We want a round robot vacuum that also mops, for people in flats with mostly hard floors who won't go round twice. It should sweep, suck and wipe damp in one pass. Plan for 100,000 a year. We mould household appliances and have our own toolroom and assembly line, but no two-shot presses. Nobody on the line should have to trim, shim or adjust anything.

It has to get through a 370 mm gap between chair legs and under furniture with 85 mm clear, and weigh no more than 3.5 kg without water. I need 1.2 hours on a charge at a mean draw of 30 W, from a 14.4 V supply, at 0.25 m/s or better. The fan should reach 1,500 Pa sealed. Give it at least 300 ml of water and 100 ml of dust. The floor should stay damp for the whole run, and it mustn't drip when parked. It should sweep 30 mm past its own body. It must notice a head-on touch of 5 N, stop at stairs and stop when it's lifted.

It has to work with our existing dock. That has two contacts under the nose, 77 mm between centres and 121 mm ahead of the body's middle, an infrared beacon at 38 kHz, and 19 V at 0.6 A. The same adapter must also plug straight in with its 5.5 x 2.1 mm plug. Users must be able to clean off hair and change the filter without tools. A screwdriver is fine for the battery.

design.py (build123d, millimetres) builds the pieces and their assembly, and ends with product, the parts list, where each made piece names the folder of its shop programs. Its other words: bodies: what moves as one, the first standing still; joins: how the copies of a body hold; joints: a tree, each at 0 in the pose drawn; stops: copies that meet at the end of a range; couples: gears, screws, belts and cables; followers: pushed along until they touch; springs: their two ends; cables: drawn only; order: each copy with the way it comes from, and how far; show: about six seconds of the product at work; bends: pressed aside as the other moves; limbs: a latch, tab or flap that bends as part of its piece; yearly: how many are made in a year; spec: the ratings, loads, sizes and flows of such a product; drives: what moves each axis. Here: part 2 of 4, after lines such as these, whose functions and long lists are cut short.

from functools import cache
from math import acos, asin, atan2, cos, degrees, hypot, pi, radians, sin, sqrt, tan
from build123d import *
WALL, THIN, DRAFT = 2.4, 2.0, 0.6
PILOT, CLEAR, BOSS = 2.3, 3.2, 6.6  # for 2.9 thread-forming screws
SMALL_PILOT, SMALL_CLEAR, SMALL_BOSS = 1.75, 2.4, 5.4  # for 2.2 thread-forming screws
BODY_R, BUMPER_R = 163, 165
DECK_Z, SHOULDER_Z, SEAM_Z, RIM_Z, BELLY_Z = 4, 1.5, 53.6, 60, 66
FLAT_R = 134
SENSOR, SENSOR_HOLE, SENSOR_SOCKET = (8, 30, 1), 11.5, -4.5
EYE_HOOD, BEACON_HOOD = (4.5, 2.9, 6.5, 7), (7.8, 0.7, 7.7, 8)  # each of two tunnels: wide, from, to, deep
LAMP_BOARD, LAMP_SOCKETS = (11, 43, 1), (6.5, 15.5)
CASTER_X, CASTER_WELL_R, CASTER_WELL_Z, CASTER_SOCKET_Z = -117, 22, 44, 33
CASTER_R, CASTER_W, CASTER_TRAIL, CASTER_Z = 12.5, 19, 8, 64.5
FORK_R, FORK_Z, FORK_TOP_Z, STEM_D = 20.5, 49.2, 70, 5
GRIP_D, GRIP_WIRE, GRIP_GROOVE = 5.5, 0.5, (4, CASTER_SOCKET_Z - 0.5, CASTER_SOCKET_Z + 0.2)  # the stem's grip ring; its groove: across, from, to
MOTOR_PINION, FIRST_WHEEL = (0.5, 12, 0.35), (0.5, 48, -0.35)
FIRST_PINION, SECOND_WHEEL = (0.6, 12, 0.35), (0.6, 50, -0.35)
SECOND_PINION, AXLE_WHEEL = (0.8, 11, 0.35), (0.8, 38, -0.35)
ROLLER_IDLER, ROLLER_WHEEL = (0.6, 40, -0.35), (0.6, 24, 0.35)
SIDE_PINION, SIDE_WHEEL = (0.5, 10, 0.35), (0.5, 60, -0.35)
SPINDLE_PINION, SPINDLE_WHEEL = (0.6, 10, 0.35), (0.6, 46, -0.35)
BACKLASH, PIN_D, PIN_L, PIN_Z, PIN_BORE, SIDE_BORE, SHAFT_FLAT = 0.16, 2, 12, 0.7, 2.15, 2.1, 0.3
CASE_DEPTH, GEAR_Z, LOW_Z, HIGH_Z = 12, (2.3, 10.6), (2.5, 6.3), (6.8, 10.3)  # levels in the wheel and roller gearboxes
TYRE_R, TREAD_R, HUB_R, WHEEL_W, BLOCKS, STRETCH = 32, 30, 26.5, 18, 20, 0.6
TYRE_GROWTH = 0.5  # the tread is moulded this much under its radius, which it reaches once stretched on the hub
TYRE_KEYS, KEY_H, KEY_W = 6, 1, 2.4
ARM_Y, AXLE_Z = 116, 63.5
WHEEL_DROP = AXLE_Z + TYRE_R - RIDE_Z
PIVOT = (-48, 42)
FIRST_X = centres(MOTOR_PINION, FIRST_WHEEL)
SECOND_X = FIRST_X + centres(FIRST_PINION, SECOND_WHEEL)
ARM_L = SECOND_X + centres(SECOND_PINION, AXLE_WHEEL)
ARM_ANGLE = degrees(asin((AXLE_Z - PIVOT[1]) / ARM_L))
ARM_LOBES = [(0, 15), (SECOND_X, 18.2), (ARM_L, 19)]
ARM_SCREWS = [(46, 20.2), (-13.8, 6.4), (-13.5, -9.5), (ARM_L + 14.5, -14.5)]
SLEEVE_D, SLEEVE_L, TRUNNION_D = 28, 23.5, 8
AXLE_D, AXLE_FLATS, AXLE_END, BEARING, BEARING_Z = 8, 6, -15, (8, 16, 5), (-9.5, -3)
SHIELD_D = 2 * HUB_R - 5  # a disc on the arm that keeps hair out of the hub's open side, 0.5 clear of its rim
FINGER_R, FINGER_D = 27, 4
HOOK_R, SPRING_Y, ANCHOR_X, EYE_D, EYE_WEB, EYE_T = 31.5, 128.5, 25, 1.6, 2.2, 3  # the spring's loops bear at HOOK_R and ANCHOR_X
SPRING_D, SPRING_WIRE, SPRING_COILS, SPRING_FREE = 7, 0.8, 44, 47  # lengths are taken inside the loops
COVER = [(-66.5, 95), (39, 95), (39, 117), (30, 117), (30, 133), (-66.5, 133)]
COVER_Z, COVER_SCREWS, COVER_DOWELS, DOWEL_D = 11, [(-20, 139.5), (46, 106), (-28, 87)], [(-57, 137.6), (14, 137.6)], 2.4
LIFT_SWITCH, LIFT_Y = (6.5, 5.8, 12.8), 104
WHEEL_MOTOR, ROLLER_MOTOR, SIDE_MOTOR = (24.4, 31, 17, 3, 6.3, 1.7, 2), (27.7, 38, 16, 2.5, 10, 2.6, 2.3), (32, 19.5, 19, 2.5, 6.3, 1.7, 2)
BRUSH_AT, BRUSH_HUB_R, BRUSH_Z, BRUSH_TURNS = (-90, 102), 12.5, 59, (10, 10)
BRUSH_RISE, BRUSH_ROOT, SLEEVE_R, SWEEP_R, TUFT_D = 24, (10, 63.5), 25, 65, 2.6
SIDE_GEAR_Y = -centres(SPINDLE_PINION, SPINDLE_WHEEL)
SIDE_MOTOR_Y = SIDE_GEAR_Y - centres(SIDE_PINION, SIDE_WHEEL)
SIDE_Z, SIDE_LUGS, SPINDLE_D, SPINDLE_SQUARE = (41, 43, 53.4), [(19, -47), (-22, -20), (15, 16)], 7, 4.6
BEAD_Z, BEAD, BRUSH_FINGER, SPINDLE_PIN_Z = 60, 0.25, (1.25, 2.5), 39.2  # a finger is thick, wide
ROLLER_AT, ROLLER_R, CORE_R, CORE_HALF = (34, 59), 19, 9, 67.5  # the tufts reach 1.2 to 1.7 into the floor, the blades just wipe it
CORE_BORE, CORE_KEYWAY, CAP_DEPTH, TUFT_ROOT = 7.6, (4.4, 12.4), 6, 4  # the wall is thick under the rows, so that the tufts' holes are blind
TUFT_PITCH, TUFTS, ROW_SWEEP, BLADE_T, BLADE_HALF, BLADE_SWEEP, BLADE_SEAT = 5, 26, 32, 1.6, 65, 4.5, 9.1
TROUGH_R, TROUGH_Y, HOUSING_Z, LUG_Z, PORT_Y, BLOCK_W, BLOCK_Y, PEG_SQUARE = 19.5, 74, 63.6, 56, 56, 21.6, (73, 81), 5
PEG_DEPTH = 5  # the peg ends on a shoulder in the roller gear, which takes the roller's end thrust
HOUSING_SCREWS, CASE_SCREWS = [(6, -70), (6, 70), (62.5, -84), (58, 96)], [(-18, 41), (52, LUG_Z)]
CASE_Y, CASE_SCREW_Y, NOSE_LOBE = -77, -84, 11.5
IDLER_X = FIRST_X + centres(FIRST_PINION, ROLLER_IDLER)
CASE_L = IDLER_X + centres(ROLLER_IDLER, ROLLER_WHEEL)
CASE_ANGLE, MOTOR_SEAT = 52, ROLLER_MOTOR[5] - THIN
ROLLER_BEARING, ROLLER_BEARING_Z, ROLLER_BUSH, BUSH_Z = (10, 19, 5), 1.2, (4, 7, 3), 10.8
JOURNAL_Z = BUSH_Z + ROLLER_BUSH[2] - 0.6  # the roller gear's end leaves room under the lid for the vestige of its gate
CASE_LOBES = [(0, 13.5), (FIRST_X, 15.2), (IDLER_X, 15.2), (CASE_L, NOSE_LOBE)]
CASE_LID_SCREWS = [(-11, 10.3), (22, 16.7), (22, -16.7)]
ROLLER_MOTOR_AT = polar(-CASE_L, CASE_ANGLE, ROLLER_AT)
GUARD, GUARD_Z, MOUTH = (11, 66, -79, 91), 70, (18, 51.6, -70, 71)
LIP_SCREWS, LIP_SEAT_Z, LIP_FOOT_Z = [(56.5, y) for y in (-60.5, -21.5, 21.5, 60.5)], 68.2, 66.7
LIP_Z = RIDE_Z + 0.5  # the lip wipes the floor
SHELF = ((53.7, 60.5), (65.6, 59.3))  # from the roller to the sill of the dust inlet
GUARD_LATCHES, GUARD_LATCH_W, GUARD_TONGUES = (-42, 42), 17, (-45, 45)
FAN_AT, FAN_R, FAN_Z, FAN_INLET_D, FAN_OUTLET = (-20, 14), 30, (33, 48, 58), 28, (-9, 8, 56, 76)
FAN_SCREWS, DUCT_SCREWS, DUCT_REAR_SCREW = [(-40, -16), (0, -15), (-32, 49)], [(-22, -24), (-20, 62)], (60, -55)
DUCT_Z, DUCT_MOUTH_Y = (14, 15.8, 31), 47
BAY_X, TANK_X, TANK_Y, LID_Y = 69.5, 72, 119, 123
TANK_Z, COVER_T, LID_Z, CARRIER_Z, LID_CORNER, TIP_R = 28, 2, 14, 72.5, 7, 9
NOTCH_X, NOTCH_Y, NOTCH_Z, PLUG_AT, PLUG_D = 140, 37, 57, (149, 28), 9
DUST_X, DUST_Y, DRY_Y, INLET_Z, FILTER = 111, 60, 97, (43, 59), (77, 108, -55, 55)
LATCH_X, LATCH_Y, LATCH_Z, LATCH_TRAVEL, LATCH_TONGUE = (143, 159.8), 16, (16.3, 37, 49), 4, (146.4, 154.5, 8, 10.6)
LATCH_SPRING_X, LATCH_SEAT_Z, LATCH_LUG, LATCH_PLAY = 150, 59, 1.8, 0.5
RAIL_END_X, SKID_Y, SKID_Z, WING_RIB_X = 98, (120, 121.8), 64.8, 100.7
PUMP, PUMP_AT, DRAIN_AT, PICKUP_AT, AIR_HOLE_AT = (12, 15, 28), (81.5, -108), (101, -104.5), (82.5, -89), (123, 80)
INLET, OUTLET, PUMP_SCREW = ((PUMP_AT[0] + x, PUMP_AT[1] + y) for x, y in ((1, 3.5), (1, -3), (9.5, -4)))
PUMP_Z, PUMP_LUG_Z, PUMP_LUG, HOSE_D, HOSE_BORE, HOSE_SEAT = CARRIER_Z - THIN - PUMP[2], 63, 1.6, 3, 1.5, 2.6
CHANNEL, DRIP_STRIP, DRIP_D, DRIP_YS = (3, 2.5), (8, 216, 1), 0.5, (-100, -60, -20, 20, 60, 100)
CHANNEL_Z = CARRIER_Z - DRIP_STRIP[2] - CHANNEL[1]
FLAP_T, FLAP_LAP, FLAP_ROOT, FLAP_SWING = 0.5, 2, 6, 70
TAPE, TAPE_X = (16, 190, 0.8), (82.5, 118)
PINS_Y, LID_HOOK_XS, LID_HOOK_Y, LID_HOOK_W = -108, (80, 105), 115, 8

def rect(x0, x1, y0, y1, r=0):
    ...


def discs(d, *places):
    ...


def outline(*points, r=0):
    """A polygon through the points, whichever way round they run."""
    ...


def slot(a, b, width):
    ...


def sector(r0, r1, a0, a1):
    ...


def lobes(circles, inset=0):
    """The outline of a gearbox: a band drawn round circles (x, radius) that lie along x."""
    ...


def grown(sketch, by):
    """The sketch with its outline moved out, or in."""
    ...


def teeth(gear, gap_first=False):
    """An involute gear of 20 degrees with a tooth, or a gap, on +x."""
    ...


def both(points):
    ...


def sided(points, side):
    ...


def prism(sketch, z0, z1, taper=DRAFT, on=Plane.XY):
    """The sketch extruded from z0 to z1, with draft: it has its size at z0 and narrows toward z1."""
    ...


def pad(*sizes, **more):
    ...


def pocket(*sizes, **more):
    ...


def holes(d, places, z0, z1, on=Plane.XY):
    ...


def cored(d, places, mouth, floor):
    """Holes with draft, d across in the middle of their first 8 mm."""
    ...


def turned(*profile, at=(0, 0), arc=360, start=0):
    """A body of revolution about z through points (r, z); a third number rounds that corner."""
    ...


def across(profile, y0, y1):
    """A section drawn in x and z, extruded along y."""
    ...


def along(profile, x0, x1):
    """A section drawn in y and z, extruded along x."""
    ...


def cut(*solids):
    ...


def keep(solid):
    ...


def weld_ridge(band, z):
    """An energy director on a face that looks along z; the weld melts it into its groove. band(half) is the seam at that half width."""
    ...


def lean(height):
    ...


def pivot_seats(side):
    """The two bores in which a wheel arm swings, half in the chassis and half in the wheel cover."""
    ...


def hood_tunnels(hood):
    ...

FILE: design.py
def hood_body(hood):
    """A black block with two tunnels, on a foot whose pegs stand in the holes of its board."""
    wide, _, outer, deep = hood
    pad(rect(-wide / 2 - 1.1, wide / 2 + 1.1, -outer - 1.1, outer + 1.1, 0.5), 0, deep)
    pad(slot((0, -SENSOR_HOLE), (0, SENSOR_HOLE), 4), 0, 1.4, 0)
    pad(discs(SMALL_CLEAR - 0.1, *both([(0, SENSOR_HOLE)])), 0, -SENSOR[2], 0)
    pocket(hood_tunnels(hood), 0, deep)


@cache
def make_sensor_hood():
    """It hides the emitter's mirror image in the window from the receiver."""
    wide, inner, _, deep = EYE_HOOD
    with BuildPart() as part:
        hood_body(EYE_HOOD)
        pocket(rect(-wide / 2, wide / 2, 1.1 - inner, inner - 1.1), 0, deep - 1.2)
    return part.part


@cache
def make_beacon_hood():
    """Its partition gives one receiver the left and one the right."""
    with BuildPart() as part:
        hood_body(BEACON_HOOD)
    return part.part


@cache
def make_lamp_board():
    wide, long, t = LAMP_BOARD
    with BuildPart() as part:
        pad(rect(-wide / 2, wide / 2, -long / 2, long / 2), 0, t, 0)
    return part.part


# Caster

def fork_cowl(inset=0):
    top = FORK_TOP_Z - inset
    return turned((0, FORK_Z - inset), (FORK_R - inset, FORK_Z - inset), (FORK_R - inset - 0.3, 57), (15.5 - inset, top + 2), (0, top + 2)) & across(outline((-25, 40), (25, 40), (25, top - 14), (11.5, top - 2.5), (-12, top + 1), (-25, top + 1)), -25, 25)


def fork_pocket(by=0):
    return prism(rect(CASTER_TRAIL - CASTER_R - 1 - by, 40, -CASTER_W / 2 - 0.6 - by, CASTER_W / 2 + 0.6 + by, 5 + by), 76, FORK_Z + THIN - by)


@cache
def make_caster_fork(drilled=True):
    with BuildPart() as part:
        add(fork_cowl())
        cut(fork_pocket(), (fork_cowl(1.8) - fork_pocket(1.7).fuse(fork_pocket(1.7).moved(Pos(0, 0, -5)))) & prism(rect(-30, 10, -30, 30), 40, 80))
        pad(discs(STEM_D + 4.4), FORK_Z, CASTER_WELL_Z + 1)
        holes(STEM_D - 0.08, [(0, 0)], 40, FORK_Z + THIN)
        if drilled:
            cut(across(discs(2.95, (CASTER_TRAIL, CASTER_Z)), -25, 25))
    return part.part


@cache
def make_caster_roller():
    half = CASTER_W / 2
    with BuildPart() as part:
        with BuildSketch(Plane.XZ):
            with BuildLine():
                ThreePointArc((CASTER_R - 2.8, -half), (CASTER_R, 0), (CASTER_R - 2.8, half))
                Polyline((CASTER_R - 2.8, half), (0, half), (0, -half), (CASTER_R - 2.8, -half))
            make_face()
        revolve(axis=Axis.Z)
        for s in (-1, 1):
            pocket(discs(17) - discs(6.6), s * half, s * 0.8)
            pocket(discs(3.36), s * half, 0)
    return part.part


def stem_profile():
    r, (groove, z0, z1) = STEM_D / 2, GRIP_GROOVE
    return [(0, z0 - 2.4), (r - 0.5, z0 - 2.4), (r, z0 - 1.5), (r, z0), (groove / 2, z0), (groove / 2, z1), (r, z1), (r, CASTER_WELL_Z), (r + 1.5, CASTER_WELL_Z), (r + 1.5, CASTER_WELL_Z + 1),
            (r, CASTER_WELL_Z + 1), (r, FORK_Z + 1.4), (r - 0.3, FORK_Z + 1.7), (0, FORK_Z + 1.7)]


@cache
def make_caster_stem():
    with BuildPart() as part:
        add(turned(*stem_profile()))
    return part.part


# Wheel module: the arm's x runs from pivot to axle, its z outboard

def gearbox_tray(circles, screws, motor):
    """Floor, wall, lid bosses and motor seat of a gearbox."""
    pad(lobes(circles) + discs(SMALL_BOSS, *screws), 0, CASE_DEPTH)
    pocket(lobes(circles, THIN - 0.15), CASE_DEPTH, THIN)
    cored(SMALL_PILOT, screws, CASE_DEPTH, 1.5)
    holes(motor[4] + 0.2, [(0, 0)], -THIN, THIN)
    holes(motor[3] + 0.2, both([(0, motor[2] / 2)]), -THIN, THIN)


def pin_seat(x, top, d):
    pad(discs(d, (x, 0)), THIN, top)
    holes(PIN_D - 0.03, [(x, 0)], PIN_Z, top)
    holes(1.2, [(x, 0)], 0, PIN_Z)


def gearbox_lid(circles, screws, pins):
    """A lid with a locating lip, seats for the gear pins' outer ends, and a collar that keeps the pinion on its shaft."""
    pad(lobes(circles, lean(CASE_DEPTH)), CASE_DEPTH, CASE_DEPTH + THIN - 0.8, 0)
    pad(lobes(circles, lean(CASE_DEPTH)), CASE_DEPTH + THIN - 0.8, CASE_DEPTH + THIN, 45)
    pad(discs(SMALL_BOSS - 0.2, *screws), CASE_DEPTH, CASE_DEPTH + THIN, 0)
    pad(lobes(circles, THIN) - lobes(circles, THIN + 1.2), CASE_DEPTH, CASE_DEPTH - 1, 0)
    pad(discs(5, *((x, 0) for x in pins)), CASE_DEPTH, GEAR_Z[1] + 0.2, 0)
    holes(PIN_D + 0.05, [(x, 0) for x in pins], GEAR_Z[1], PIN_Z + PIN_L + 0.1)
    pad(discs(7.6), CASE_DEPTH, LOW_Z[1] + 0.5)
    pocket(discs(4.8), LOW_Z[1] + 0.5, CASE_DEPTH, 1)
    holes(SMALL_CLEAR, screws, CASE_DEPTH, CASE_DEPTH + THIN)


def handed(part, side):
    """The piece as drawn for the right side (-1), or mirrored for the left."""
    return part if side < 0 else mirror(part, Plane.XZ, mode=Mode.PRIVATE)


LEVER = Rot(0, 0, -90 - ARM_ANGLE)  # its x points at the lid when the wheel is out, its y to the rear


@cache
def make_right_wheel_arm():
    with BuildPart() as part:
        pad(LEVER * slot((10, 0), (FINGER_R, 0), FINGER_D + 0.3), 0, 6.6)  # the finger that stops it at full drop, and its gusset
        pad(LEVER * outline((9, 0), (FINGER_R, 0), (FINGER_R, -2), (9, -11)), 0, WALL, 0)
        gearbox_tray(ARM_LOBES, ARM_SCREWS, WHEEL_MOTOR)
        pad(discs(SLEEVE_D + 1.6) + LEVER * rect(10, 24, -1.2, 1.2), 0, -16)
        pad(discs(SLEEVE_D + 1), -16, 3 - SLEEVE_L, 1)
        pad(discs(SLEEVE_D + 0.04), 3 - SLEEVE_L, -SLEEVE_L, 0.8)
        pocket(discs(WHEEL_MOTOR[0] + 0.7), -SLEEVE_L, 0)
        pad(discs(BEARING[1] + 4.2, (ARM_L, 0)), 0, BEARING_Z[0])
        pad(discs(SHIELD_D, (ARM_L, 0)) - (lobes(ARM_LOBES, THIN) & discs(SHIELD_D - 3, (ARM_L, 0))), 0, -WALL, 0)  # the hub's shield, hollow under the floor
        for floor, way in ((BEARING_Z[0] + BEARING[2], -1), (BEARING_Z[1], 1)):  # seats of the 688 bearings, with a lead-in; shoulder, hub and gear shut them in
            holes(BEARING[1] - 0.06, [(ARM_L, 0)], floor, floor + way * 2.8)
            pocket(discs(BEARING[1] - 0.06, (ARM_L, 0)), floor + way * 2.8, floor + way * BEARING[2], -6)
        pocket(discs(BEARING[1] - 2.4, (ARM_L, 0)), BEARING_Z[0], THIN, 2)
        for x in (FIRST_X, SECOND_X):
            pin_seat(x, GEAR_Z[0] - 0.1, 5)
    return part.part


@cache
def make_right_arm_lid():
    top = CASE_DEPTH + THIN
    lever = outline((-21.5, 5), (-3.3, -1.7), (-1.5, -0.9), (1.5, 0), (3, 0), (3, -3), (-0.5, -7), (-3.5, -8), (-21.5, -11)) + discs(2 * EYE_WEB) - discs(EYE_D, (0, -EYE_D / 2))
    at_eye = LEVER * Pos(HOOK_R, 0)
    with BuildPart() as part:
        # a lever with an eye for the spring, which pulls in its plane
        pad(at_eye * (lever - Pos(-HOOK_R, 0) * discs(2 * ARM_LOBES[0][1] - 4)), CASE_DEPTH, top, 0)
        pad(at_eye * (lever & rect(-10, 5, -15, 15)), top - EYE_T, CASE_DEPTH, 0)
        gearbox_lid(ARM_LOBES, ARM_SCREWS, (FIRST_X, SECOND_X))
        pad(discs(TRUNNION_D + 3), top, top + 2.7, 0)
        pad(discs(TRUNNION_D), top + 2.7, top + 5.5, 0)
        pocket(discs(TRUNNION_D - 3.4), CASE_DEPTH, top + 3.7, 1)
    return part.part


def make_left_wheel_arm():
    return handed(make_right_wheel_arm(), 1)


def make_left_arm_lid():
    return handed(make_right_arm_lid(), 1)


def cover_room(by=0):
    """The inside of the right wheel cover."""
    return prism(grown(outline(*sided(COVER, -1), r=1), by), PIVOT[1], COVER_Z - by)


def lift_switch_x():
    return PIVOT[0] + 1.5


def beside_switch(k, x, half, *points):
    """A section on one side of the lift switch, through points (way out from its face, z)."""
    return along(outline(*((k * (LIFT_SWITCH[1] / 2 + out) - LIFT_Y, z) for out, z in points)), x - half, x + half)


def switch_hook_window(k):
    top = COVER_Z + LIFT_SWITCH[2] + 0.1
    return beside_switch(k, lift_switch_x() + LIFT_SWITCH[0] / 2, 2.2, (-1.4, 5), (0.3, 5), (0.1, top), (-1.2, top))


@cache
def make_right_wheel_cover():
    z, x = PIVOT[1], lift_switch_x()
    high, thick, long = LIFT_SWITCH
    top = COVER_Z + long
    with BuildPart() as part:
        add(cover_room(THIN))
        for sx, sy in sided(COVER_SCREWS, -1):
            pad(slot((sx, sy), (min(sx, 36), max(-131, min(sy, -97))), 8), z, z - THIN, 0)
        for dx, dy in sided(COVER_DOWELS, -1):
            pad(slot((dx, dy), (dx, dy + 6), DOWEL_D + 4), z, z - THIN, 0)
        cut(cover_room())
        pad(rect(PIVOT[0] + FINGER_D / 2 + 0.1, PIVOT[0] + ARM_L, -ARM_Y - 0.7, -ARM_Y - 3), COVER_Z, COVER_Z + 8)  # stop at full drop
        pad(rect(PIVOT[0] + ARM_L - 1.2, PIVOT[0] + ARM_L + 1.2, -ARM_Y - 1.5, -ARM_Y - 7), COVER_Z, AXLE_Z - WHEEL_DROP - ARM_LOBES[2][1])  # the bump stop, on which the robot rides
        # the spring is hooked on last, from outside: it lies in a fenced slot, and pulls on an eye in the plane of the floor
        back, half, fence = COVER_Z - THIN, SPRING_D / 2 + 0.5, DECK_Z + WALL + 0.5
        pocket(rect(COVER[0][0] + 2, ANCHOR_X, -SPRING_Y - half, half - SPRING_Y), back, COVER_Z, 0)
        pad(discs(2 * EYE_WEB, (ANCHOR_X, -SPRING_Y)) + rect(ANCHOR_X, ANCHOR_X + 5.5, -SPRING_Y - 3.5, 3.5 - SPRING_Y), back, back + EYE_T, 0)
        holes(EYE_D, [(ANCHOR_X + EYE_D / 2, -SPRING_Y)], back, back + EYE_T)
        pad(rect(-60, ANCHOR_X + 5, half - SPRING_Y, half + 1.4 - SPRING_Y) + rect(-44, ANCHOR_X + 5, -SPRING_Y - half, -SPRING_Y - half - 1.4), back, fence, 0)
        for x0, x1, rise in ((x - 1.4, x - 0.1, 2.5), (x + high + 0.1, x + high + 1.7, 5)):  # seat and hooks of the lift switch
            pad(rect(x0, x1, -LIFT_Y - thick / 2, -LIFT_Y + thick / 2), COVER_Z, COVER_Z + rise)
        for k in (-1, 1):
            hook = beside_switch(k, x + high / 2, 3, (0, COVER_Z), (1.8, COVER_Z), (1.4, top + 2.3), (0.4, top + 2.3), (-0.48, top + 0.7), (-0.5, top))
            add(hook & prism(rect(x + high / 2 - 2, x + high / 2 + 2, -120, -90), COVER_Z, z))
            cut(switch_hook_window(k))
        for x0 in (-40, 10):  # with the fence, a channel for the leads to the side panel and the speaker
            pad(rect(x0, x0 + 12, -113, -111.6), back, fence, 0)
        holes(5, [(x + high + 9, -LIFT_Y)], 0, COVER_Z)
        holes(CLEAR, sided(COVER_SCREWS, -1), z - THIN, z)
        round_one, (dx, dy) = sided(COVER_DOWELS, -1)
        pocket(discs(DOWEL_D + 0.1, round_one) + slot((dx - 0.4, dy), (dx + 0.4, dy), DOWEL_D + 0.1), z - THIN, z, 0)
        cut(*pivot_seats(-1))
    return part.part


def make_left_wheel_cover():
    return handed(make_right_wheel_cover(), 1)


def shaft_end(motor, by=0):
    """A motor's shaft with its flat."""
    d = motor[6]
    return discs(d + 2 * by) & rect(-d, d / 2 - SHAFT_FLAT + by, -d, d)


@cache
def make_motor_pinion(motor=WHEEL_MOTOR):
    with BuildPart() as part:
        pad(teeth(MOTOR_PINION), GEAR_Z[0], LOW_Z[1], 0)
        pocket(shaft_end(motor, -0.02), 0, CASE_DEPTH, 0)
    return part.part


def make_roller_pinion():
    return make_motor_pinion(ROLLER_MOTOR)


def web(gear, hub_d, z0, z1):
    """Thins a gear's web between hub and rim."""
    pocket(discs(gear[0] * (gear[1] - 3.2) - 3.4) - discs(hub_d), z0, z1, 0)


@cache
def make_first_gear():
    top = LOW_Z[0] + 3.2
    with BuildPart() as part:
        pad(teeth(FIRST_WHEEL, True), LOW_Z[0], top, 0)
        pad(teeth(FIRST_PINION), top, GEAR_Z[1], 0)
        pad(discs(5), GEAR_Z[0], LOW_Z[0], 0)
        web(FIRST_WHEEL, 6, LOW_Z[0], top - 2)
        holes(PIN_BORE, [(0, 0)], 0, CASE_DEPTH)
    return part.part


@cache
def make_second_gear():
    with BuildPart() as part:
        pad(teeth(SECOND_WHEEL, True), *HIGH_Z, 0)
        pad(teeth(SECOND_PINION), GEAR_Z[0], HIGH_Z[0], 0)
        pad(discs(5), HIGH_Z[1], GEAR_Z[1], 0)
        web(SECOND_WHEEL, 6, HIGH_Z[1], HIGH_Z[0] + 2)
        holes(PIN_BORE, [(0, 0)], 0, CASE_DEPTH)
    return part.part


def axle_flats(by=0):
    return discs(AXLE_D - 0.2 + 2 * by) & rect(-9, 9, -AXLE_FLATS / 2 - by, AXLE_FLATS / 2 + by)


@cache
def make_axle_gear():
    with BuildPart() as part:
        pad(teeth(AXLE_WHEEL, True), *LOW_Z, 0)
        pad(discs(AXLE_D + 2), LOW_Z[0], THIN, 0)
        pad(discs(AXLE_D + 0.02), THIN, BEARING_Z[0], 0)
        pad(axle_flats(), BEARING_Z[0], AXLE_END)
        web(AXLE_WHEEL, 9, LOW_Z[1], LOW_Z[0] + 2)
        pocket(discs(4.4), LOW_Z[1], -4, 1)
        cored(PILOT, [(0, 0)], AXLE_END, -5.5)
    return part.part


def tyre_keys(r):
    """Keys on the hub's rim, and their grooves in the tyre."""
    return Sketch() + [Rot(0, 0, 360 * (k + 0.5) / TYRE_KEYS) * rect(r - 1, r + KEY_H, -KEY_W / 2, KEY_W / 2) for k in range(TYRE_KEYS)]


@cache
def make_wheel_hub():
    z0, z1, seat = -1 - WHEEL_W, -1, AXLE_END - 1.7
    with BuildPart() as part:
        add(turned((0, z0), (HUB_R, z0), (HUB_R - lean(WHEEL_W), z1), (HUB_R - 2, z1), (HUB_R - 2.2, z0 + THIN + 0.3), (5.6, z0 + THIN + 0.3), (5.3, BEARING_Z[0]), (0, BEARING_Z[0])))
        for k in range(6):
            pad(Rot(0, 0, 60 * k) * rect(5, HUB_R - 1.5, -0.65, 0.65), z0 + THIN, BEARING_Z[0] - 1)
        pad(tyre_keys(HUB_R), z0, z0 + WHEEL_W / 2)
        pocket(discs(2 * HUB_R - 4) - discs(2 * HUB_R - 6.4), z0, z0 + 0.6, 0)
        pocket(axle_flats(0.04), BEARING_Z[0], AXLE_END)
        holes(6.2, [(0, 0)], z0, seat)
        holes(CLEAR, [(0, 0)], z0, AXLE_END)  # the flats carry the torque, so none reaches the screw
    return part.part


@cache
def make_tyre():
    z0, z1, step = -1 - WHEEL_W, -1, 360 / BLOCKS
    middle, band, crown = (z0 + z1) / 2, TREAD_R - TYRE_GROWTH, TYRE_R - TYRE_GROWTH
    with BuildPart() as part:
        add(turned((HUB_R - STRETCH, z0), (band, z0), (band, z1), (HUB_R - STRETCH - lean(WHEEL_W), z1)))
        for row, edge in enumerate((z0, z1)):
            blocks = [sector(band - 1, crown, step * (k + row / 2 - 0.29), step * (k + row / 2 + 0.29)) for k in range(BLOCKS)]
            pad(Sketch() + blocks, middle, edge, 0)
        pocket(tyre_keys(HUB_R - STRETCH), z0, middle)
    return part.part


def coil(outer, wire, length):
    with BuildPart() as part:
        pad(discs(outer) - discs(outer - 2 * wire), 0, length, 0)
    return part.part


WHEEL_SPRING_L = ANCHOR_X - PIVOT[0]
LATCH_SPRING = (7, 0.5, LATCH_SEAT_Z - LATCH_Z[1])


def make_wheel_spring():
    return coil(SPRING_D, SPRING_WIRE, WHEEL_SPRING_L)


# Side brush drive, about the brush's axis; drawn for the left side

def side_plan(inset=0):
    return Rot(0, 0, -90) * lobes([(0, 16.8), (-SIDE_GEAR_Y, 18), (-SIDE_MOTOR_Y, 15.5)], inset)


def side_lugs():
    return Sketch() + [slot(p, (0, max(SIDE_MOTOR_Y, min(p[1], 0))), 8) for p in SIDE_LUGS]


@cache
def make_left_side_case():
    _, rim, top = SIDE_Z
    with BuildPart() as part:
        pad(side_plan(), rim, top)
        pad(side_lugs(), rim, rim + THIN, 0)
        pocket(side_plan(1.8), rim, top - 1.8)
        pad(discs(11), top, BRUSH_Z - 0.8)
        pocket(discs(SPINDLE_D + 0.28), top - 1.8, BRUSH_Z)
        pad(discs(5, (0, SIDE_GEAR_Y)), top, top + 1.5, 0)
        pad(discs(3.2, (0, SIDE_MOTOR_Y)), top - 1.8, rim + 4.9)  # keeps the pinion on its shaft
        holes(PIN_D - 0.03, [(0, SIDE_GEAR_Y)], rim, SIDE_Z[0] + 1.1 + PIN_L)
        holes(1.2, [(0, SIDE_GEAR_Y)], rim, top + 1.5)
        holes(CLEAR, SIDE_LUGS, rim, top)
    return part.part


@cache
def make_left_side_plate():
    z0, z1, _ = SIDE_Z
    with BuildPart() as part:
        pad(side_plan() + side_lugs(), z0, z1, 0)
        pad(side_plan(1.9) - side_plan(3.1), z1, z1 + 0.7, 0)
        pad(discs(5, (0, SIDE_GEAR_Y)), z1, z1 + 0.7, 0)
        pad(discs(5), SPINDLE_PIN_Z - 0.8, z1 + 0.7, 0)  # seat of the pin that is the spindle's second journal
        holes(PIN_D - 0.03, [(0, 0)], SPINDLE_PIN_Z, z1 + 1)
        holes(1.2, [(0, 0)], 0, SPINDLE_PIN_Z)
        pad(rect(-2.5, 2.5, 1.6, 4, 0.5), z1, z1 + 4.1)  # backs the spindle while a brush is pushed on
        holes(PIN_D + 0.05, [(0, SIDE_GEAR_Y)], z0 + 1, z1 + 1)
        holes(SIDE_MOTOR[4] + 0.2, [(0, SIDE_MOTOR_Y)], z0, z1)
        holes(SIDE_MOTOR[3] + 0.2, [(s * SIDE_MOTOR[2] / 2, SIDE_MOTOR_Y) for s in (-1, 1)], z0, z1)
        holes(CLEAR, SIDE_LUGS, z0, z1)
    return part.part


def make_right_side_case():
    return handed(make_left_side_case(), 1)


def make_right_side_plate():
    return handed(make_left_side_plate(), 1)


@cache
def make_side_pinion():
    with BuildPart() as part:
        pad(teeth(SIDE_PINION), SIDE_Z[1] + 0.4, SIDE_Z[1] + 4.2, 0)
        pocket(shaft_end(SIDE_MOTOR, -0.02), *SIDE_Z[::2], 0)
    return part.part


@cache
def make_side_gear():
    z = SIDE_Z[1]
    with BuildPart() as part:
        pad(teeth(SIDE_WHEEL, True), z + 1.1, z + 3.7, 0)
        pad(teeth(SPINDLE_PINION), z + 3.7, SIDE_Z[2] - 2, 0)
        pad(discs(5), z + 0.8, z + 1.1, 0)
        web(SIDE_WHEEL, 6, z + 1.1, z + 1.9)
        holes(SIDE_BORE, [(0, 0)], *SIDE_Z[::2])
    return part.part


def square(size):
    return rect(-size / 2, size / 2, -size / 2, size / 2, 0.3)


def beads(by=0):
    """A bead on each finger of a brush's socket; they click into grooves in the square of its spindle."""
    x = SPINDLE_SQUARE / 2 - lean(BEAD_Z - BRUSH_Z) - BEAD - by
    section = [(0, 0.4), (0, -0.4), (0.6, -1.2), (0.6, 1)]
    return [across(outline(*((s * (x + out), BEAD_Z + up) for out, up in section)), -1.1 - 15 * by, 1.1 + 15 * by) for s in (-1, 1)]


@cache
def make_side_spindle():
    z0, z1 = SIDE_Z[1] + 4.3, SIDE_Z[2] - 2.3
    with BuildPart() as part:
        pad(teeth(SPINDLE_WHEEL, True), z0, z1, 0)
        pad(discs(SPINDLE_D + 3), z1, z1 + 0.3, 0)
        pad(discs(SPINDLE_D), z1, BRUSH_Z - 0.6, 0)
        pad(square(SPINDLE_SQUARE), BRUSH_Z - 0.6, BRUSH_Z + 4.6)
        web(SPINDLE_WHEEL, 8, z0, z1 - 2)
        holes(SIDE_BORE, [(0, 0)], z0, SPINDLE_PIN_Z + PIN_L + 0.3)  # its floor shuts the pin in
        pocket(discs(1.4), z0, BRUSH_Z - 2)
        cut(*beads(0.02))
    return part.part


def brush_arm_plane(k):
    """Where a tuft leaves its sleeve; z runs along the bristles."""
    r, z = BRUSH_ROOT
    place = Rot(0, 0, 120 * k) * Pos(SLEEVE_R, 0, z + (SLEEVE_R - r) * tan(radians(BRUSH_RISE))) * Rot(0, 90 - BRUSH_RISE, 0)
    return Plane(place)


def sleeve_sides(reach=SLEEVE_R):
    return prism(rect(0, reach + 0.05, -3.1, 3.1), BRUSH_Z - 1, BRUSH_Z + 16, 1)


@cache
def make_brush_hub(drilled=True):
    r, (root_r, root_z) = BRUSH_HUB_R, BRUSH_ROOT
    end_z = root_z + (SLEEVE_R - root_r) * tan(radians(BRUSH_RISE))
    with BuildPart() as part:
        add(turned((0, BRUSH_Z), (r, BRUSH_Z), (r - 0.1, BRUSH_Z + 5, 2.5), (5, BRUSH_Z + 7.6, 12), (0, BRUSH_Z + 7.6)))
        sleeve = across(outline((root_r, root_z - 2.2), (SLEEVE_R, end_z - 2.2), (SLEEVE_R, end_z + 2.2), (root_r, root_z + 2.2), (root_r - 2, root_z)), -4, 4) & sleeve_sides()
        add([Rot(0, 0, 120 * k) * sleeve for k in range(3)])
        cut(turned((4.4, BRUSH_Z), (r - 1.8, BRUSH_Z), (r - 1.9, BRUSH_Z + 3.6), (4.5, BRUSH_Z + 5.6)))
        # two walls of the socket carry the torque; the other two are spring fingers, which let go at about 12 N
        half, (thick, wide) = SPINDLE_SQUARE / 2 - 0.03, BRUSH_FINGER
        pad(rect(-half - thick - 2.3, half + thick + 2.3, -4.6, 4.6, 2), BRUSH_Z + 5.9, BRUSH_Z - 0.6)
        fingers = [rect(s * half, s * (half + thick), -wide / 2, wide / 2) for s in (-1, 1)]
        pocket(rect(-half - thick - 1.1, half + thick + 1.1, -half, half) - fingers, BRUSH_Z - 0.6, BRUSH_Z + 5.4)
        add(beads())
        for k in range(3 * drilled):
            holes(TUFT_D, [(0, 0)], -7, 3, on=brush_arm_plane(k))
    return part.part


# Roller

def housing_plan(by=0):
    x = ROLLER_AT[0] - TROUGH_R
    return grown(outline((x, -TROUGH_Y), (54, -TROUGH_Y), (BAY_X - 2, -PORT_Y - 2), (BAY_X - 2, PORT_Y + 2), (54, TROUGH_Y), (x, TROUGH_Y)), by)


def trough(by=0, top=HOUSING_Z):
    """The roller's chamber and the pocket of its bearing block; the outside's draft turns at the lugs."""
    (x, z), half = ROLLER_AT, BLOCK_W / 2 + 0.3 + by
    section = discs(2 * (TROUGH_R + by), (x, z - 1)) + rect(x, 80, z - 1 - TROUGH_R - by, z) + rect(0, 80, z - 1, 70)
    plans = (housing_plan(by), rect(x - half, x + half, 60, BLOCK_Y[1] + 6.5 + by))
    levels = (30, z - BLOCK_W / 2 - by)
    solids = [prism(plan, top, z0) & across(section, -100, 100) for plan, z0 in zip(plans, levels)]
    return solids[0] + solids[1]


def housing_port(reach):
    z = INLET_Z[0] - 1
    return along(outline((0.4 - PORT_Y, z), (PORT_Y - 0.4, z), (PORT_Y, HOUSING_Z), (-PORT_Y, HOUSING_Z)), BAY_X - 4, reach)


def housing_notch(reach):
    x, z = ROLLER_AT
    return across(outline((x - 5, z - 5), (x + 5, z - 5), (x + 5.2, HOUSING_Z), (x - 5.2, HOUSING_Z)), 2 - TROUGH_Y, -reach)


@cache
def make_brush_housing():
    x, half = ROLLER_AT[0], BLOCK_W / 2 + 0.3 + THIN
    with BuildPart() as part:
        add(trough(THIN, LUG_Z))
        pad(housing_plan(THIN) + rect(x - half, x + half, 60, BLOCK_Y[1] + 6.5 + THIN), LUG_Z, HOUSING_Z)
        for (sx, sy), root in zip(HOUSING_SCREWS, ((15, -70), (15, 70), (62, -66), (43, 82))):
            pad(slot((sx, sy), root, 7.6), LUG_Z, LUG_Z - WALL, 0)
        pad(discs(BOSS, DUCT_REAR_SCREW), 38, DUCT_Z[2])
        cut(trough(), housing_port(80), housing_notch(80))
        pad(discs(BOSS - 0.6, DUCT_REAR_SCREW), 38, 39.6)
        for y in GUARD_TONGUES:  # room to hook the guard in
            pocket(rect(GUARD[0], x - TROUGH_R + 1, y - 6.3, y + 6.3), HOUSING_Z, HOUSING_Z - 1.8, 0)
        holes(CLEAR, HOUSING_SCREWS, LUG_Z - WALL, LUG_Z)
        cored(PILOT, [DUCT_REAR_SCREW], DUCT_Z[2], 38)
    return part.part


@cache
def make_roller_case():
    upright = (Pos(*ROLLER_MOTOR_AT) * Rot(0, 0, CASE_ANGLE)).inverse()
    screw_z = CASE_Y - CASE_SCREW_Y
    with BuildPart() as part:
        for (x, z), root in zip(CASE_SCREWS, (10, 42)):
            pad(upright * rect(x + (4 if x > root else -4), root, z - WALL - 0.1, z + 0.05), 0, screw_z + 3.5)
            pocket(upright * rect(x - CLEAR / 2, x + CLEAR / 2, z - 4, z + 2), CASE_DEPTH, screw_z - CLEAR / 2)
        pad(discs(ROLLER_MOTOR[0] - 3), 0, -MOTOR_SEAT, 0)  # sets the motor back, so that its boss ends flush with the floor
        gearbox_tray(CASE_LOBES, CASE_LID_SCREWS, ROLLER_MOTOR)
        pin_seat(FIRST_X, GEAR_Z[0] - 0.1, 5)
        pin_seat(IDLER_X, HIGH_Z[0] - 0.4, 4.8)
        # seat of the 6800 bearing, with a lead-in
        outside, nose = ROLLER_BEARING[1] - 0.06, (CASE_L, 0)
        pad(discs(outside + 3, nose), THIN, ROLLER_BEARING_Z + 4.6, 0)
        holes(outside, [nose], ROLLER_BEARING_Z, ROLLER_BEARING_Z + 2.8)
        pocket(discs(outside, nose), ROLLER_BEARING_Z + 2.8, ROLLER_BEARING_Z + 4.6, -6)
        holes(outside - 2.4, [nose], 0, THIN)
    return part.part


@cache
def make_roller_case_lid():
    (_, outside, long), nose, top = ROLLER_BUSH, (CASE_L, 0), CASE_DEPTH + THIN
    with BuildPart() as part:
        gearbox_lid(CASE_LOBES, CASE_LID_SCREWS, (FIRST_X, IDLER_X))
        pad(discs(outside + 3.6, nose), CASE_DEPTH, BUSH_Z, 0)
        pad(discs(outside + 2, nose), top, BUSH_Z + long + 1.2, 0)
        holes(outside - 0.06, [nose], BUSH_Z, BUSH_Z + long)
        pocket(Pos(*nose) * Rot(0, 0, -CASE_ANGLE) * (discs(2 * NOSE_LOBE - 3) & rect(-20, 20, BELLY_Z - ROLLER_AT[1], 20)), top, top - 0.6, 0)  # the crescent in the nose
    return part.part


@cache
def make_roller_idler():
    with BuildPart() as part:
        pad(teeth(ROLLER_IDLER, True), *HIGH_Z, 0)
        pad(discs(5), HIGH_Z[0] - 0.3, GEAR_Z[1], 0)
        web(ROLLER_IDLER, 6, HIGH_Z[1], HIGH_Z[0] + 2)
        holes(PIN_BORE, [(0, 0)], 0, CASE_DEPTH)
    return part.part


@cache
def make_roller_gear():
    with BuildPart() as part:
        pad(teeth(ROLLER_WHEEL), *HIGH_Z, 0)
        pad(discs(ROLLER_BEARING[0] + 2), HIGH_Z[0], ROLLER_BEARING_Z + ROLLER_BEARING[2], 0)
        pad(discs(ROLLER_BEARING[0] + 0.02), HIGH_Z[0], ROLLER_BEARING_Z + 2, 0)
        pad(discs(ROLLER_BEARING[0] + 0.02), ROLLER_BEARING_Z + 2, 0, 1)
        pad(discs(6.5), HIGH_Z[1], GEAR_Z[1], 0)
        pad(discs(ROLLER_BUSH[0] - 0.1), GEAR_Z[1], JOURNAL_Z, 0)
        pocket(square(PEG_SQUARE + 0.3), 0, PEG_DEPTH)
        pocket(discs(PEG_SQUARE + 0.1), PEG_DEPTH, HIGH_Z[1] - 1.8)
    return part.part

def swept(width, half=BLADE_HALF):
    """The shallow V in which a blade lies, seen from above; the roller's axis is y."""
    line = [(BLADE_SWEEP * (2 * abs(y) / BLADE_HALF - 1), y) for y in (-half, 0, half)]
    return outline(*((x - width / 2, y) for x, y in line), *((x + width / 2, y) for x, y in line[::-1]))


def roller_rod(r, y0, y1):
    return across(discs(2 * r), y0, y1)


def tuft_planes():
    """Two swept rows of tufts; z runs outward along each."""
    ys = [TUFT_PITCH * (k - (TUFTS - 1) / 2) for k in range(TUFTS)]
    angles = [(y, row + ROW_SWEEP * (2 * abs(y) / ys[-1] - 1)) for row in (90, 270) for y in ys]
    return [Plane(Pos(0, y, 0) * Rot(0, a, 0) * Pos(0, 0, CORE_R)) for y, a in angles]


def core_section(inset=0):
    wide, long = CORE_KEYWAY
    return discs(CORE_BORE - 2 * inset) + slot((0, (wide - long) / 2), (0, (long - wide) / 2), wide - 2 * inset)


def core_bore(side):
    return prism(core_section(), side * CORE_HALF, side * 1, 0.5, on=Plane.XZ)


@cache
def make_roller_core(drilled=True):
    with BuildPart() as part:
        add(roller_rod(CORE_R, -CORE_HALF, CORE_HALF))
        ribs = prism(swept(BLADE_T + 3), 4, BLADE_SEAT + 2, 1) - prism(swept(BLADE_T + 0.04, CORE_HALF), BLADE_SEAT, BLADE_SEAT + 2, 0)
        for turn in (0, 180):
            add(Rot(0, turn, 0) * ribs)
        cut(core_bore(1), core_bore(-1))
        if drilled:
            hole = turned((0, -TUFT_ROOT - 0.3 * TUFT_D), (TUFT_D / 2, -TUFT_ROOT), (TUFT_D / 2, 1), (0, 1))
            cut(*(plane.location * hole for plane in tuft_planes()))
    return part.part


@cache
def make_roller_blade():
    with BuildPart() as part:
        pad(swept(BLADE_T), BLADE_SEAT, ROLLER_R + 1, 0)
        keep(roller_rod(ROLLER_R - 1, -80, 80))
    return part.part


def roller_cap():
    """A flange and a hollow plug that is keyed in the end of the core; z runs outward."""
    pad(discs(2 * CORE_R + 2), 0, THIN, 0)
    pad(core_section(0.04), 0, -CAP_DEPTH, 0.8)
    pocket(core_section(1.3), -CAP_DEPTH, 0)


@cache
def make_roller_drive_cap():
    with BuildPart() as part:
        roller_cap()
        pad(square(PEG_SQUARE + 0.3), THIN, -CASE_Y - CORE_HALF + PEG_DEPTH)
        pocket(discs(2.4), 0, -CASE_Y - CORE_HALF + 3.6)
    return part.part


@cache
def make_roller_end_cap():
    with BuildPart() as part:
        roller_cap()
        pad(discs(6.4), 0, -3.2)
        pad(discs(6.4), THIN, BLOCK_Y[0] - CORE_HALF - 0.3, 1)
        holes(2.96, [(0, 0)], -1.8, BLOCK_Y[0] - CORE_HALF)
    return part.part


@cache
def make_roller_block():
    half, long, top = BLOCK_W / 2, BLOCK_Y[1] - BLOCK_Y[0], HOUSING_Z - ROLLER_AT[1]
    with BuildPart() as part:
        pad(rect(-half, half, -half, top, 1.5), 0, long)
        pocket(rect(1.8 - half, half - 1.8, 1.8 - half, top - 1.8, 1) - discs(7), long, THIN)
        holes(3.2, [(0, 0)], 0, long)
    return part.part


# Guard

def guard_form(inset=0, z0=HOUSING_Z):
    x0, x1, y0, y1 = GUARD
    plan = rect(x0 + inset, x1 - inset, y0 + inset, y1 - inset, 2 - 0.7 * inset)
    top, shoulder = GUARD_Z - inset, BELLY_Z + 0.3 - inset / 2
    with BuildPart() as part:
        pad(plan, z0, top, 1)
        keep(across(outline((x0 + inset - 0.1, 60), (x1 + 1, 60), (x1 + 1, top + 1), (x0 + inset + 5.4, top + 1), (x0 + inset + 0.5, shoulder), (x0 + inset - 0.1, HOUSING_Z - 0.3)), -100, 100))
        keep(along(outline((y0 + inset - 0.1, 60), (y1 + 1, 60), (y1 + 1, shoulder), (y1 - 12 - inset, top + 1), (y0 + inset + 5.4, top + 1), (y0 + inset - 0.1, shoulder)), 0, 80))
    return part.part


def guard_latch_section():
    """A spring latch folded like a hairpin, with its barb under the chassis."""
    x, z = GUARD[1], HOUSING_Z
    return outline((x - 6.1, GUARD_Z - 1), (x - 5.85, 54), (x - 0.7, 54), (x + 1.1, z - 1.2), (x + 1.1, z - 0.1), (x - 0.1, z - 0.1), (x - 0.2, GUARD_Z + 0.8), (x - 1.7, GUARD_Z + 0.8),
                   (x - 2, 55.4), (x - 4.4, 55.4), (x - 4.6, GUARD_Z - 1))


def guard_latch_notch(y, reach):
    half = GUARD_LATCH_W / 2 + 1.3
    return prism(rect(GUARD[1] - 4.65, reach, y - half, y + half), GUARD_Z + 2, HOUSING_Z - 0.6, 0.8)


def roller_room():
    return across(discs(2 * ROLLER_R + 0.8, ROLLER_AT), -CORE_HALF, CORE_HALF)


@cache
def make_guard():
    x0, x1, y0, y1 = GUARD
    x, half = ROLLER_AT[0], GUARD_LATCH_W / 2
    with BuildPart() as part:
        # ribs that seal on the housing and lock the bearing block
        pad(housing_plan(THIN - 0.2) - housing_plan(0.2), GUARD_Z, HOUSING_Z)
        pad(rect(x - 9, x + 9, BLOCK_Y[0] + 4, BLOCK_Y[0] + 5.6), GUARD_Z, HOUSING_Z)
        pad(discs(7.4, *LIP_SCREWS) & rect(MOUTH[1] + 1.95, x1, y0, y1), GUARD_Z, LIP_FOOT_Z)
        keep(guard_form(0.8))
        add(guard_form() - guard_form(THIN, 62))
        pad(rect(x - 6, x + 6, BLOCK_Y[1] + 0.2, BLOCK_Y[1] + 2), BELLY_Z + 2.4, 57)
        for y in GUARD_TONGUES:
            add(across(outline((x0 - 1.4, HOUSING_Z - 1.1), (x0 - 0.8, HOUSING_Z - 1.5), (x0 + 2.8, HOUSING_Z - 1.5), (x0 + 2.9, HOUSING_Z + 1), (x0 + 0.3, HOUSING_Z + 1), (x0 - 0.05, HOUSING_Z - 0.1), (x0 - 1.4, HOUSING_Z - 0.1)), y - 6, y + 6))
        for y in GUARD_LATCHES:
            cut(guard_latch_notch(y, x1 + 2))
            add(across(guard_latch_section(), y - half, y + half) & prism(rect(0, 80, y - half, y + half), HOUSING_Z, 50).fuse(prism(rect(0, 80, y - half, y + half), HOUSING_Z, 75)))
        pocket(rect(*MOUTH, 1.5), 72, 60, 0)
        cut(roller_room())
        cut(across(discs(2 * NOSE_LOBE + 0.8, ROLLER_AT), CASE_Y + 0.3, -95).fuse(prism(rect(21, 45.5, -95, CASE_Y + 0.3), 60, 72, 0)))
        holes(4.7, LIP_SCREWS, LIP_SEAT_Z, 72)
        holes(SMALL_CLEAR, LIP_SCREWS, 60, 72)
    return part.part


def lip_section():
    """The clamp squeezes the foot by a sixth."""
    x, z0, z1 = MOUTH[1], LIP_FOOT_Z - 0.25, GUARD_Z - THIN
    return [(x, z0), (x + 1.9, z0), (x + 1.9, z1), (x, z1), (x, LIP_Z), (x - 0.6, LIP_Z), (x - 1.2, GUARD_Z), (x - 0.85, z1)]


@cache
def make_lip():
    with BuildPart() as part:
        add(across(outline(*lip_section()), MOUTH[2] + 1.6, MOUTH[3] - 1.6))
    return part.part


def ramp_line(by=0):
    """The lip clamp's face, from the lip up round the roller and back to the dust inlet."""
    (x0, z0), (x1, z1) = SHELF
    return [(MOUTH[1] + 0.4 + 1.2 * by, LIP_FOOT_Z), (x0 - 0.4 + by, z0 + 2.8), (x0 + by, z0 + by), (x1, z1 + by)]


@cache
def make_lip_clamp():  # it is also the ramp that leads the dirt to the bin
    half = GUARD_LATCH_W / 2 + 1
    plan = (housing_plan(-0.7) & rect(0, 80, MOUTH[2] + 1.6, MOUTH[3] - 1.6)) - [rect(GUARD[1] - 6.6, 80, y - half, y + half) for y in GUARD_LATCHES]
    with BuildPart() as part:
        add(across(outline(*ramp_line(), *ramp_line(1.6)[::-1]), -80, 80))
        keep(prism(plan, LIP_FOOT_Z, 55))
        add(prism(discs(SMALL_BOSS - 0.2, *LIP_SCREWS), SHELF[0][1] + 0.5, LIP_FOOT_Z))
        cored(SMALL_PILOT, LIP_SCREWS, LIP_FOOT_Z, LIP_SEAT_Z - 7)
    return part.part


# Air duct

def intake_plan(by=0, end=BAY_X):
    x, y = FAN_AT
    return discs(40 + 2 * by, FAN_AT) + outline((x + 3, y + 19 + by), (x - 6, y - 18.5 - by), (56, 2 - DUCT_MOUTH_Y - by), (end, 2 - DUCT_MOUTH_Y - by), (end, DUCT_MOUTH_Y - 2 + by), (56, DUCT_MOUTH_Y - 2 + by))


def exhaust_plan(by=0, end_r=156):
    x0, _, y0, y1 = FAN_OUTLET
    channel = outline((x0 - 1, y0 - 1), (56, y0 - 1), (64.5, y0 + 8), (64.5, 123), (92, 142), (74, 165), (45, 130), (45, y1 + 10), (38, y1 + 3), (x0 - 1, y1 + 3))
    return grown(channel, by) & discs(2 * end_r)


def duct_lid_plan():
    return intake_plan(THIN) + exhaust_plan(THIN) + rect(0, 56, 20, FAN_OUTLET[2])


@cache
def make_duct():
    _, rim, top = DUCT_Z
    floor = top - 1.8
    with BuildPart() as part:
        pad(duct_lid_plan() + [slot(p, FAN_AT, 8) for p in DUCT_SCREWS] + slot(DUCT_REAR_SCREW, (DUCT_REAR_SCREW[0], 0), 8) + discs(2 * 21, FAN_AT), floor, top, 0)
        add(prism(intake_plan(THIN), floor, rim) - prism(intake_plan(0.15, BAY_X + 3), rim, floor))
        add(prism(exhaust_plan(THIN), floor, rim) - prism(exhaust_plan(0.15, 160), rim, floor))
        holes(FAN_INLET_D, [FAN_AT], floor, top)
        pocket(rect(*FAN_OUTLET, 2), floor, top, 0)
        holes(CLEAR, [*DUCT_SCREWS, DUCT_REAR_SCREW], floor, top)
    return part.part


@cache
def make_duct_lid(welded=True):
    z0, z1, _ = DUCT_Z
    with BuildPart() as part:
        pad(duct_lid_plan(), z0, z1, 0)
        pad(intake_plan(-0.1, BAY_X - 3) - intake_plan(-1.3, BAY_X + 3), z1, z1 + 1.2, 0)
        pad(exhaust_plan(-0.1, 153) - exhaust_plan(-1.3, 160), z1, z1 + 1.2, 0)
        if not welded:
            weld_ridge(lambda half: intake_plan(THIN / 2 + half, BAY_X - 1) - intake_plan(THIN / 2 - half, BAY_X + 3), z1)
            weld_ridge(lambda half: exhaust_plan(THIN / 2 + half, 155) - exhaust_plan(THIN / 2 - half, 160), z1)
    return part.part


@cache
def make_fan_gasket():  # soft semi-closed-cell EPDM sealing foam
    x0, x1, y0, y1 = FAN_OUTLET
    with BuildPart() as part:
        pad(discs(FAN_INLET_D + 12, FAN_AT) + rect(x0 - 3, x1 + 3, y0 - 3, y1 + 3, 3) + rect(x0, x0 + 8, FAN_AT[1], y0), 0, 3, 0)
        holes(FAN_INLET_D, [FAN_AT], 0, 3)
        pocket(rect(*FAN_OUTLET, 2), 0, 3, 0)
    return part.part


def bay_gasket_windows():
    return [(3 - DUCT_MOUTH_Y, DUCT_MOUTH_Y - 3, LID_Z + 3.2, TANK_Z - 1), (2 - PORT_Y, PORT_Y - 2, *INLET_Z)]


BAY_GASKET_T = 4  # the tank stands pushed home; it springs back by the play of its latch, which leaves the foam squeezed by a quarter


@cache
def make_bay_gasket():
    """Two narrow frames and a web that has no wall behind it, in soft semi-closed-cell EPDM sealing foam of 5 kPa at 40 %: 9 N pushes the tank home."""
    y, (sill, top) = DUCT_MOUTH_Y + 0.5, INLET_Z
    with BuildPart() as part:
        pad(rect(-y, y, LID_Z + 0.1, sill - 2, 2) + rect(-PORT_Y - 2, PORT_Y + 2, sill - 3.5, top + 3.5, 2), 0, BAY_GASKET_T, 0)
        for window in bay_gasket_windows():
            pocket(rect(*window, 2), 0, BAY_GASKET_T, 0)
    return part.part


# Tank

def carrier_plan(inset=0):
    with BuildSketch() as plan:
        add(discs(2 * (BODY_R - inset)) & rect(TANK_X + inset, 200, -200, 200))
        fillet(plan.vertices().group_by(Axis.X)[0], TIP_R - inset)
    return plan.sketch


def tank_flank(side, y, x1=200):
    """All that lies outboard of a side wall, which thins toward the lid."""
    return along(outline((side * (y - lean(50)), CARRIER_Z - 52), (side * y, CARRIER_Z - THIN), (side * 170, CARRIER_Z - THIN), (side * 170, CARRIER_Z - 52)), 40, x1)


def under_wings(side):
    """The room that the chassis's corner takes under a wing of the pad carrier."""
    slope = (BELLY_Z - RIM_Z) / (BODY_R - FLAT_R)
    corner = turned((0, 20), (210, 20), (210, BELLY_Z + 0.7 - (210 - FLAT_R) * slope), (FLAT_R, BELLY_Z + 0.7), (0, BELLY_Z + 0.7), start=180)
    return corner & (tank_flank(side, LID_Y + 0.3) + tank_flank(side, TANK_Y, 90))


def tank_notch(by=0):
    return prism(rect(NOTCH_X - by, 200, -NOTCH_Y - by, NOTCH_Y + by, 3 + by), CARRIER_Z + 1, NOTCH_Z - by)


def tank_rooms():
    """The plans of the water room, dust chamber, two dry rooms and latch shaft."""
    inside = discs(2 * (BODY_R - THIN)) & rect(TANK_X + THIN, 200, 1.85 - TANK_Y, TANK_Y - 1.85)
    dust, shaft = rect(TANK_X, DUST_X, -DUST_Y, DUST_Y), rect(LATCH_X[0] - 0.5, 200, -LATCH_Y - LATCH_LUG - 0.45, LATCH_Y + LATCH_LUG + 0.45)
    water = (inside & rect(0, 200, 1.5 - DRY_Y, DRY_Y - 1.5)) - grown(dust, 1.5) - grown(shaft, 1.5)
    return water, inside & dust, inside - rect(0, 200, -DRY_Y, DRY_Y), inside & shaft


def latch_window():
    top = LATCH_Z[1] + LATCH_TRAVEL
    return along(outline((-LATCH_Y - 0.45, 20), (LATCH_Y + 0.45, 20), (LATCH_Y + 0.22, top), (-LATCH_Y - 0.22, top)), 156, 200)


def tank_inlet(reach):
    return prism(rect(2 - PORT_Y, PORT_Y - 2, *INLET_Z, 2), TANK_X + 4, reach, -1, on=Plane.YZ)


def pins_notch(x0):
    return along(outline((PINS_Y - 5.2, 20), (PINS_Y + 5.2, 20), (PINS_Y + 5.1, TANK_Z + 6), (PINS_Y - 5.1, TANK_Z + 6)), x0, TANK_X + 3.5)


@cache
def make_tank():
    floor = CARRIER_Z - THIN
    water, dust, dry, shaft = tank_rooms()
    with BuildPart() as part:
        pad(carrier_plan(), TANK_Z, CARRIER_Z)
        for s in (-1, 1):
            cut(under_wings(s), prism(carrier_plan(THIN), TANK_Z, floor) & tank_flank(s, TANK_Y))
            pad(rect(WING_RIB_X - 0.7, WING_RIB_X + 0.7, s * (TANK_Y - 1), s * sqrt((BODY_R - 1.5) ** 2 - WING_RIB_X ** 2)), floor, SKID_Z + 0.5)
        cut(prism(water, TANK_Z, floor) - tank_notch(THIN), prism(dust, TANK_Z, floor), prism(dry, TANK_Z, floor), prism(shaft, TANK_Z, NOTCH_Z - THIN))
        cut(tank_notch(), latch_window(), tank_inlet(60), pins_notch(60))
        pad(discs(LATCH_SPRING[0] + 4.2, (LATCH_SPRING_X, 0)), NOTCH_Z, LATCH_SEAT_Z + 1.8)
        pocket(discs(LATCH_SPRING[0] + 0.6, (LATCH_SPRING_X, 0)), NOTCH_Z - THIN, LATCH_SEAT_Z)
        holes(PLUG_D, [PLUG_AT], NOTCH_Z - 3, NOTCH_Z)
        # pump seat, drain, water channel and seats for the hook tape
        nest = Pos(*PUMP_AT) * rect(-PUMP[0] / 2, PUMP[0] / 2, -PUMP[1] / 2, PUMP[1] / 2)
        pad(rect(TANK_X + 1, PUMP_AT[0] + PUMP[0] / 2 + 1.5, 1 - TANK_Y, 0.6 - DRY_Y) - grown(nest, 0.15), floor, floor - 2.5, 0)
        pad(discs(SMALL_BOSS, PUMP_SCREW), floor, PUMP_LUG_Z)
        cored(SMALL_PILOT, [PUMP_SCREW], PUMP_LUG_Z, floor - 1.5)
        (x, y), wide, (strip, long, t) = DRAIN_AT, CHANNEL[0], DRIP_STRIP
        roof, run = CHANNEL_Z, lambda width: slot((x, y), (x, -y), width)
        pad(rect(x - strip / 2 - 1.6, x + strip / 2 + 1.6, -long / 2 - 1.6, long / 2 + 1.6, 2), floor, floor - t, 0)
        pad(run(wide + 3.4), floor, roof - 1.7)
        pad(discs(HOSE_SEAT + 3, DRAIN_AT), floor, roof - 7)
        cored(HOSE_SEAT, [DRAIN_AT], roof - 7, roof - 1.5)
        holes(HOSE_BORE, [DRAIN_AT], roof - 1.5, roof)
        pocket(run(wide), CARRIER_Z - t, roof, 1)
        pocket(rect(x - strip / 2 - 0.2, x + strip / 2 + 0.2, -long / 2 - 0.2, long / 2 + 0.2, 1), CARRIER_Z, CARRIER_Z - t, 0)
        for x in TAPE_X:
            pocket(rect(x - TAPE[0] / 2 - 0.2, x + TAPE[0] / 2 + 0.2, -TAPE[1] / 2 - 0.2, TAPE[1] / 2 + 0.2), CARRIER_Z, CARRIER_Z - TAPE[2], 0)
    return part.part


@cache
def make_drip_strip(drilled=True):
    """It closes the water channel. Its six holes take three times the channel's pressure drop, so each passes about a sixth."""
    wide, long, t = DRIP_STRIP
    with BuildPart() as part:
        pad(rect(-wide / 2, wide / 2, -long / 2, long / 2, 1), 0, t, 0)
        if drilled:
            holes(DRIP_D, [(0, y) for y in DRIP_YS], 0, t)
    return part.part


def flap_plane():
    """The inside of the dust chamber's front wall, at the edge of the inlet from which the flap hangs."""
    return Plane((TANK_X + THIN + lean(INLET_Z[0] - TANK_Z), 0, INLET_Z[0]), x_dir=(0, 1, 0), z_dir=(1, 0, -lean(1)))


@cache
def make_dust_flap():
    """Suction bends it open at about 60 Pa; it springs shut whichever way up the tank is held."""
    half = PORT_Y - 2 + FLAP_LAP
    with BuildPart() as part:
        pad(rect(-half, half, -FLAP_ROOT, INLET_Z[1] - INLET_Z[0] + FLAP_LAP, 1.5), 0, FLAP_T, 0, on=flap_plane())
    return part.part


def lid_plan(inset=0):
    return discs(2 * (BODY_R - inset)) & rect(TANK_X + inset, 200, -150, 150)


@cache
def make_tank_cover(welded=True):
    z0 = TANK_Z - COVER_T
    water = tank_rooms()[0]
    with BuildPart() as part:
        pad(lid_plan() & rect(0, 200, -LID_Y, LID_Y), z0, TANK_Z, 0)
        pad(grown(water, -0.1) - grown(water, -1.3), TANK_Z, TANK_Z + 1.5, 0)  # a tongue that locates it
        if not welded:  # a closed ridge on the walls of the water room, and one on those of each dry room
            rooms, gap = [face for room in tank_rooms()[:3] for face in room.faces()], rect(60, TANK_X + 3, PINS_Y - 6.5, PINS_Y + 6.5)
            weld_ridge(lambda half: Sketch() + [grown(room, 0.75 + half) for room in rooms] - [grown(room, 0.75 - half) for room in rooms] - gap, TANK_Z)
        for s in (-1, 1):  # lead-in for the rails
            cut(across(outline((TANK_X, z0 + 0.8), (TANK_X, TANK_Z), (TANK_X + 2, TANK_Z)), s * TANK_Y, s * LID_Y))
        pocket(rect(*FILTER, 2), z0, TANK_Z, 0)
        pocket(rect(LATCH_X[0] - 0.15, 200, -LATCH_Y - 0.25, LATCH_Y + 0.25), z0, TANK_Z, 0)
        # collars that seal on the inlet hose, air hole and windows for the lid's hooks
        pad(discs(HOSE_SEAT + 2.8, PICKUP_AT, INLET), TANK_Z, TANK_Z + 2.5)
        holes(HOSE_SEAT, [PICKUP_AT, INLET], z0, TANK_Z + 2.5)
        holes(2, [AIR_HOLE_AT], z0, TANK_Z)
        for x, s in lid_hooks():
            pocket(rect(x - LID_HOOK_W / 2 - 0.2, x + LID_HOOK_W / 2 + 0.2, s * (LID_HOOK_Y - 2.6), s * (LID_HOOK_Y + 0.1)), z0, TANK_Z, 0)
    return part.part


def lid_hooks():
    """Four hooks as (x, side), ahead of and behind the middle of the filter's gasket."""
    return [(x, s) for x in LID_HOOK_XS for s in (-1, 1)]


def lid_hook_window(x, side):
    """The room behind a hook's barb, whose ramp lets go at a pull of about 7 N."""
    section = [(-0.45, 10), (1.5, 10), (1.2, TANK_Z + 0.62), (0.9, TANK_Z + 0.62), (-0.15, TANK_Z - 0.08)]
    return along(outline(*((side * (LID_HOOK_Y + out), z) for out, z in section)), x - LID_HOOK_W / 2 - 0.3, x + LID_HOOK_W / 2 + 0.3)


def lid_port(reach):
    y, sill, rim = DUCT_MOUTH_Y - 3, LID_Z + 3.2, TANK_Z - COVER_T
    return along(outline((0.2 - y, sill), (y - 0.2, sill), (y, rim), (-y, rim)), reach, TANK_X + 3)


def lid_latch_notch():
    y, floor, rim = LATCH_Y + 0.2, LID_Z + THIN, TANK_Z - COVER_T
    return along(outline((-y, floor), (y, floor), (y + 0.2, rim), (-y - 0.2, rim)), 156, 200)
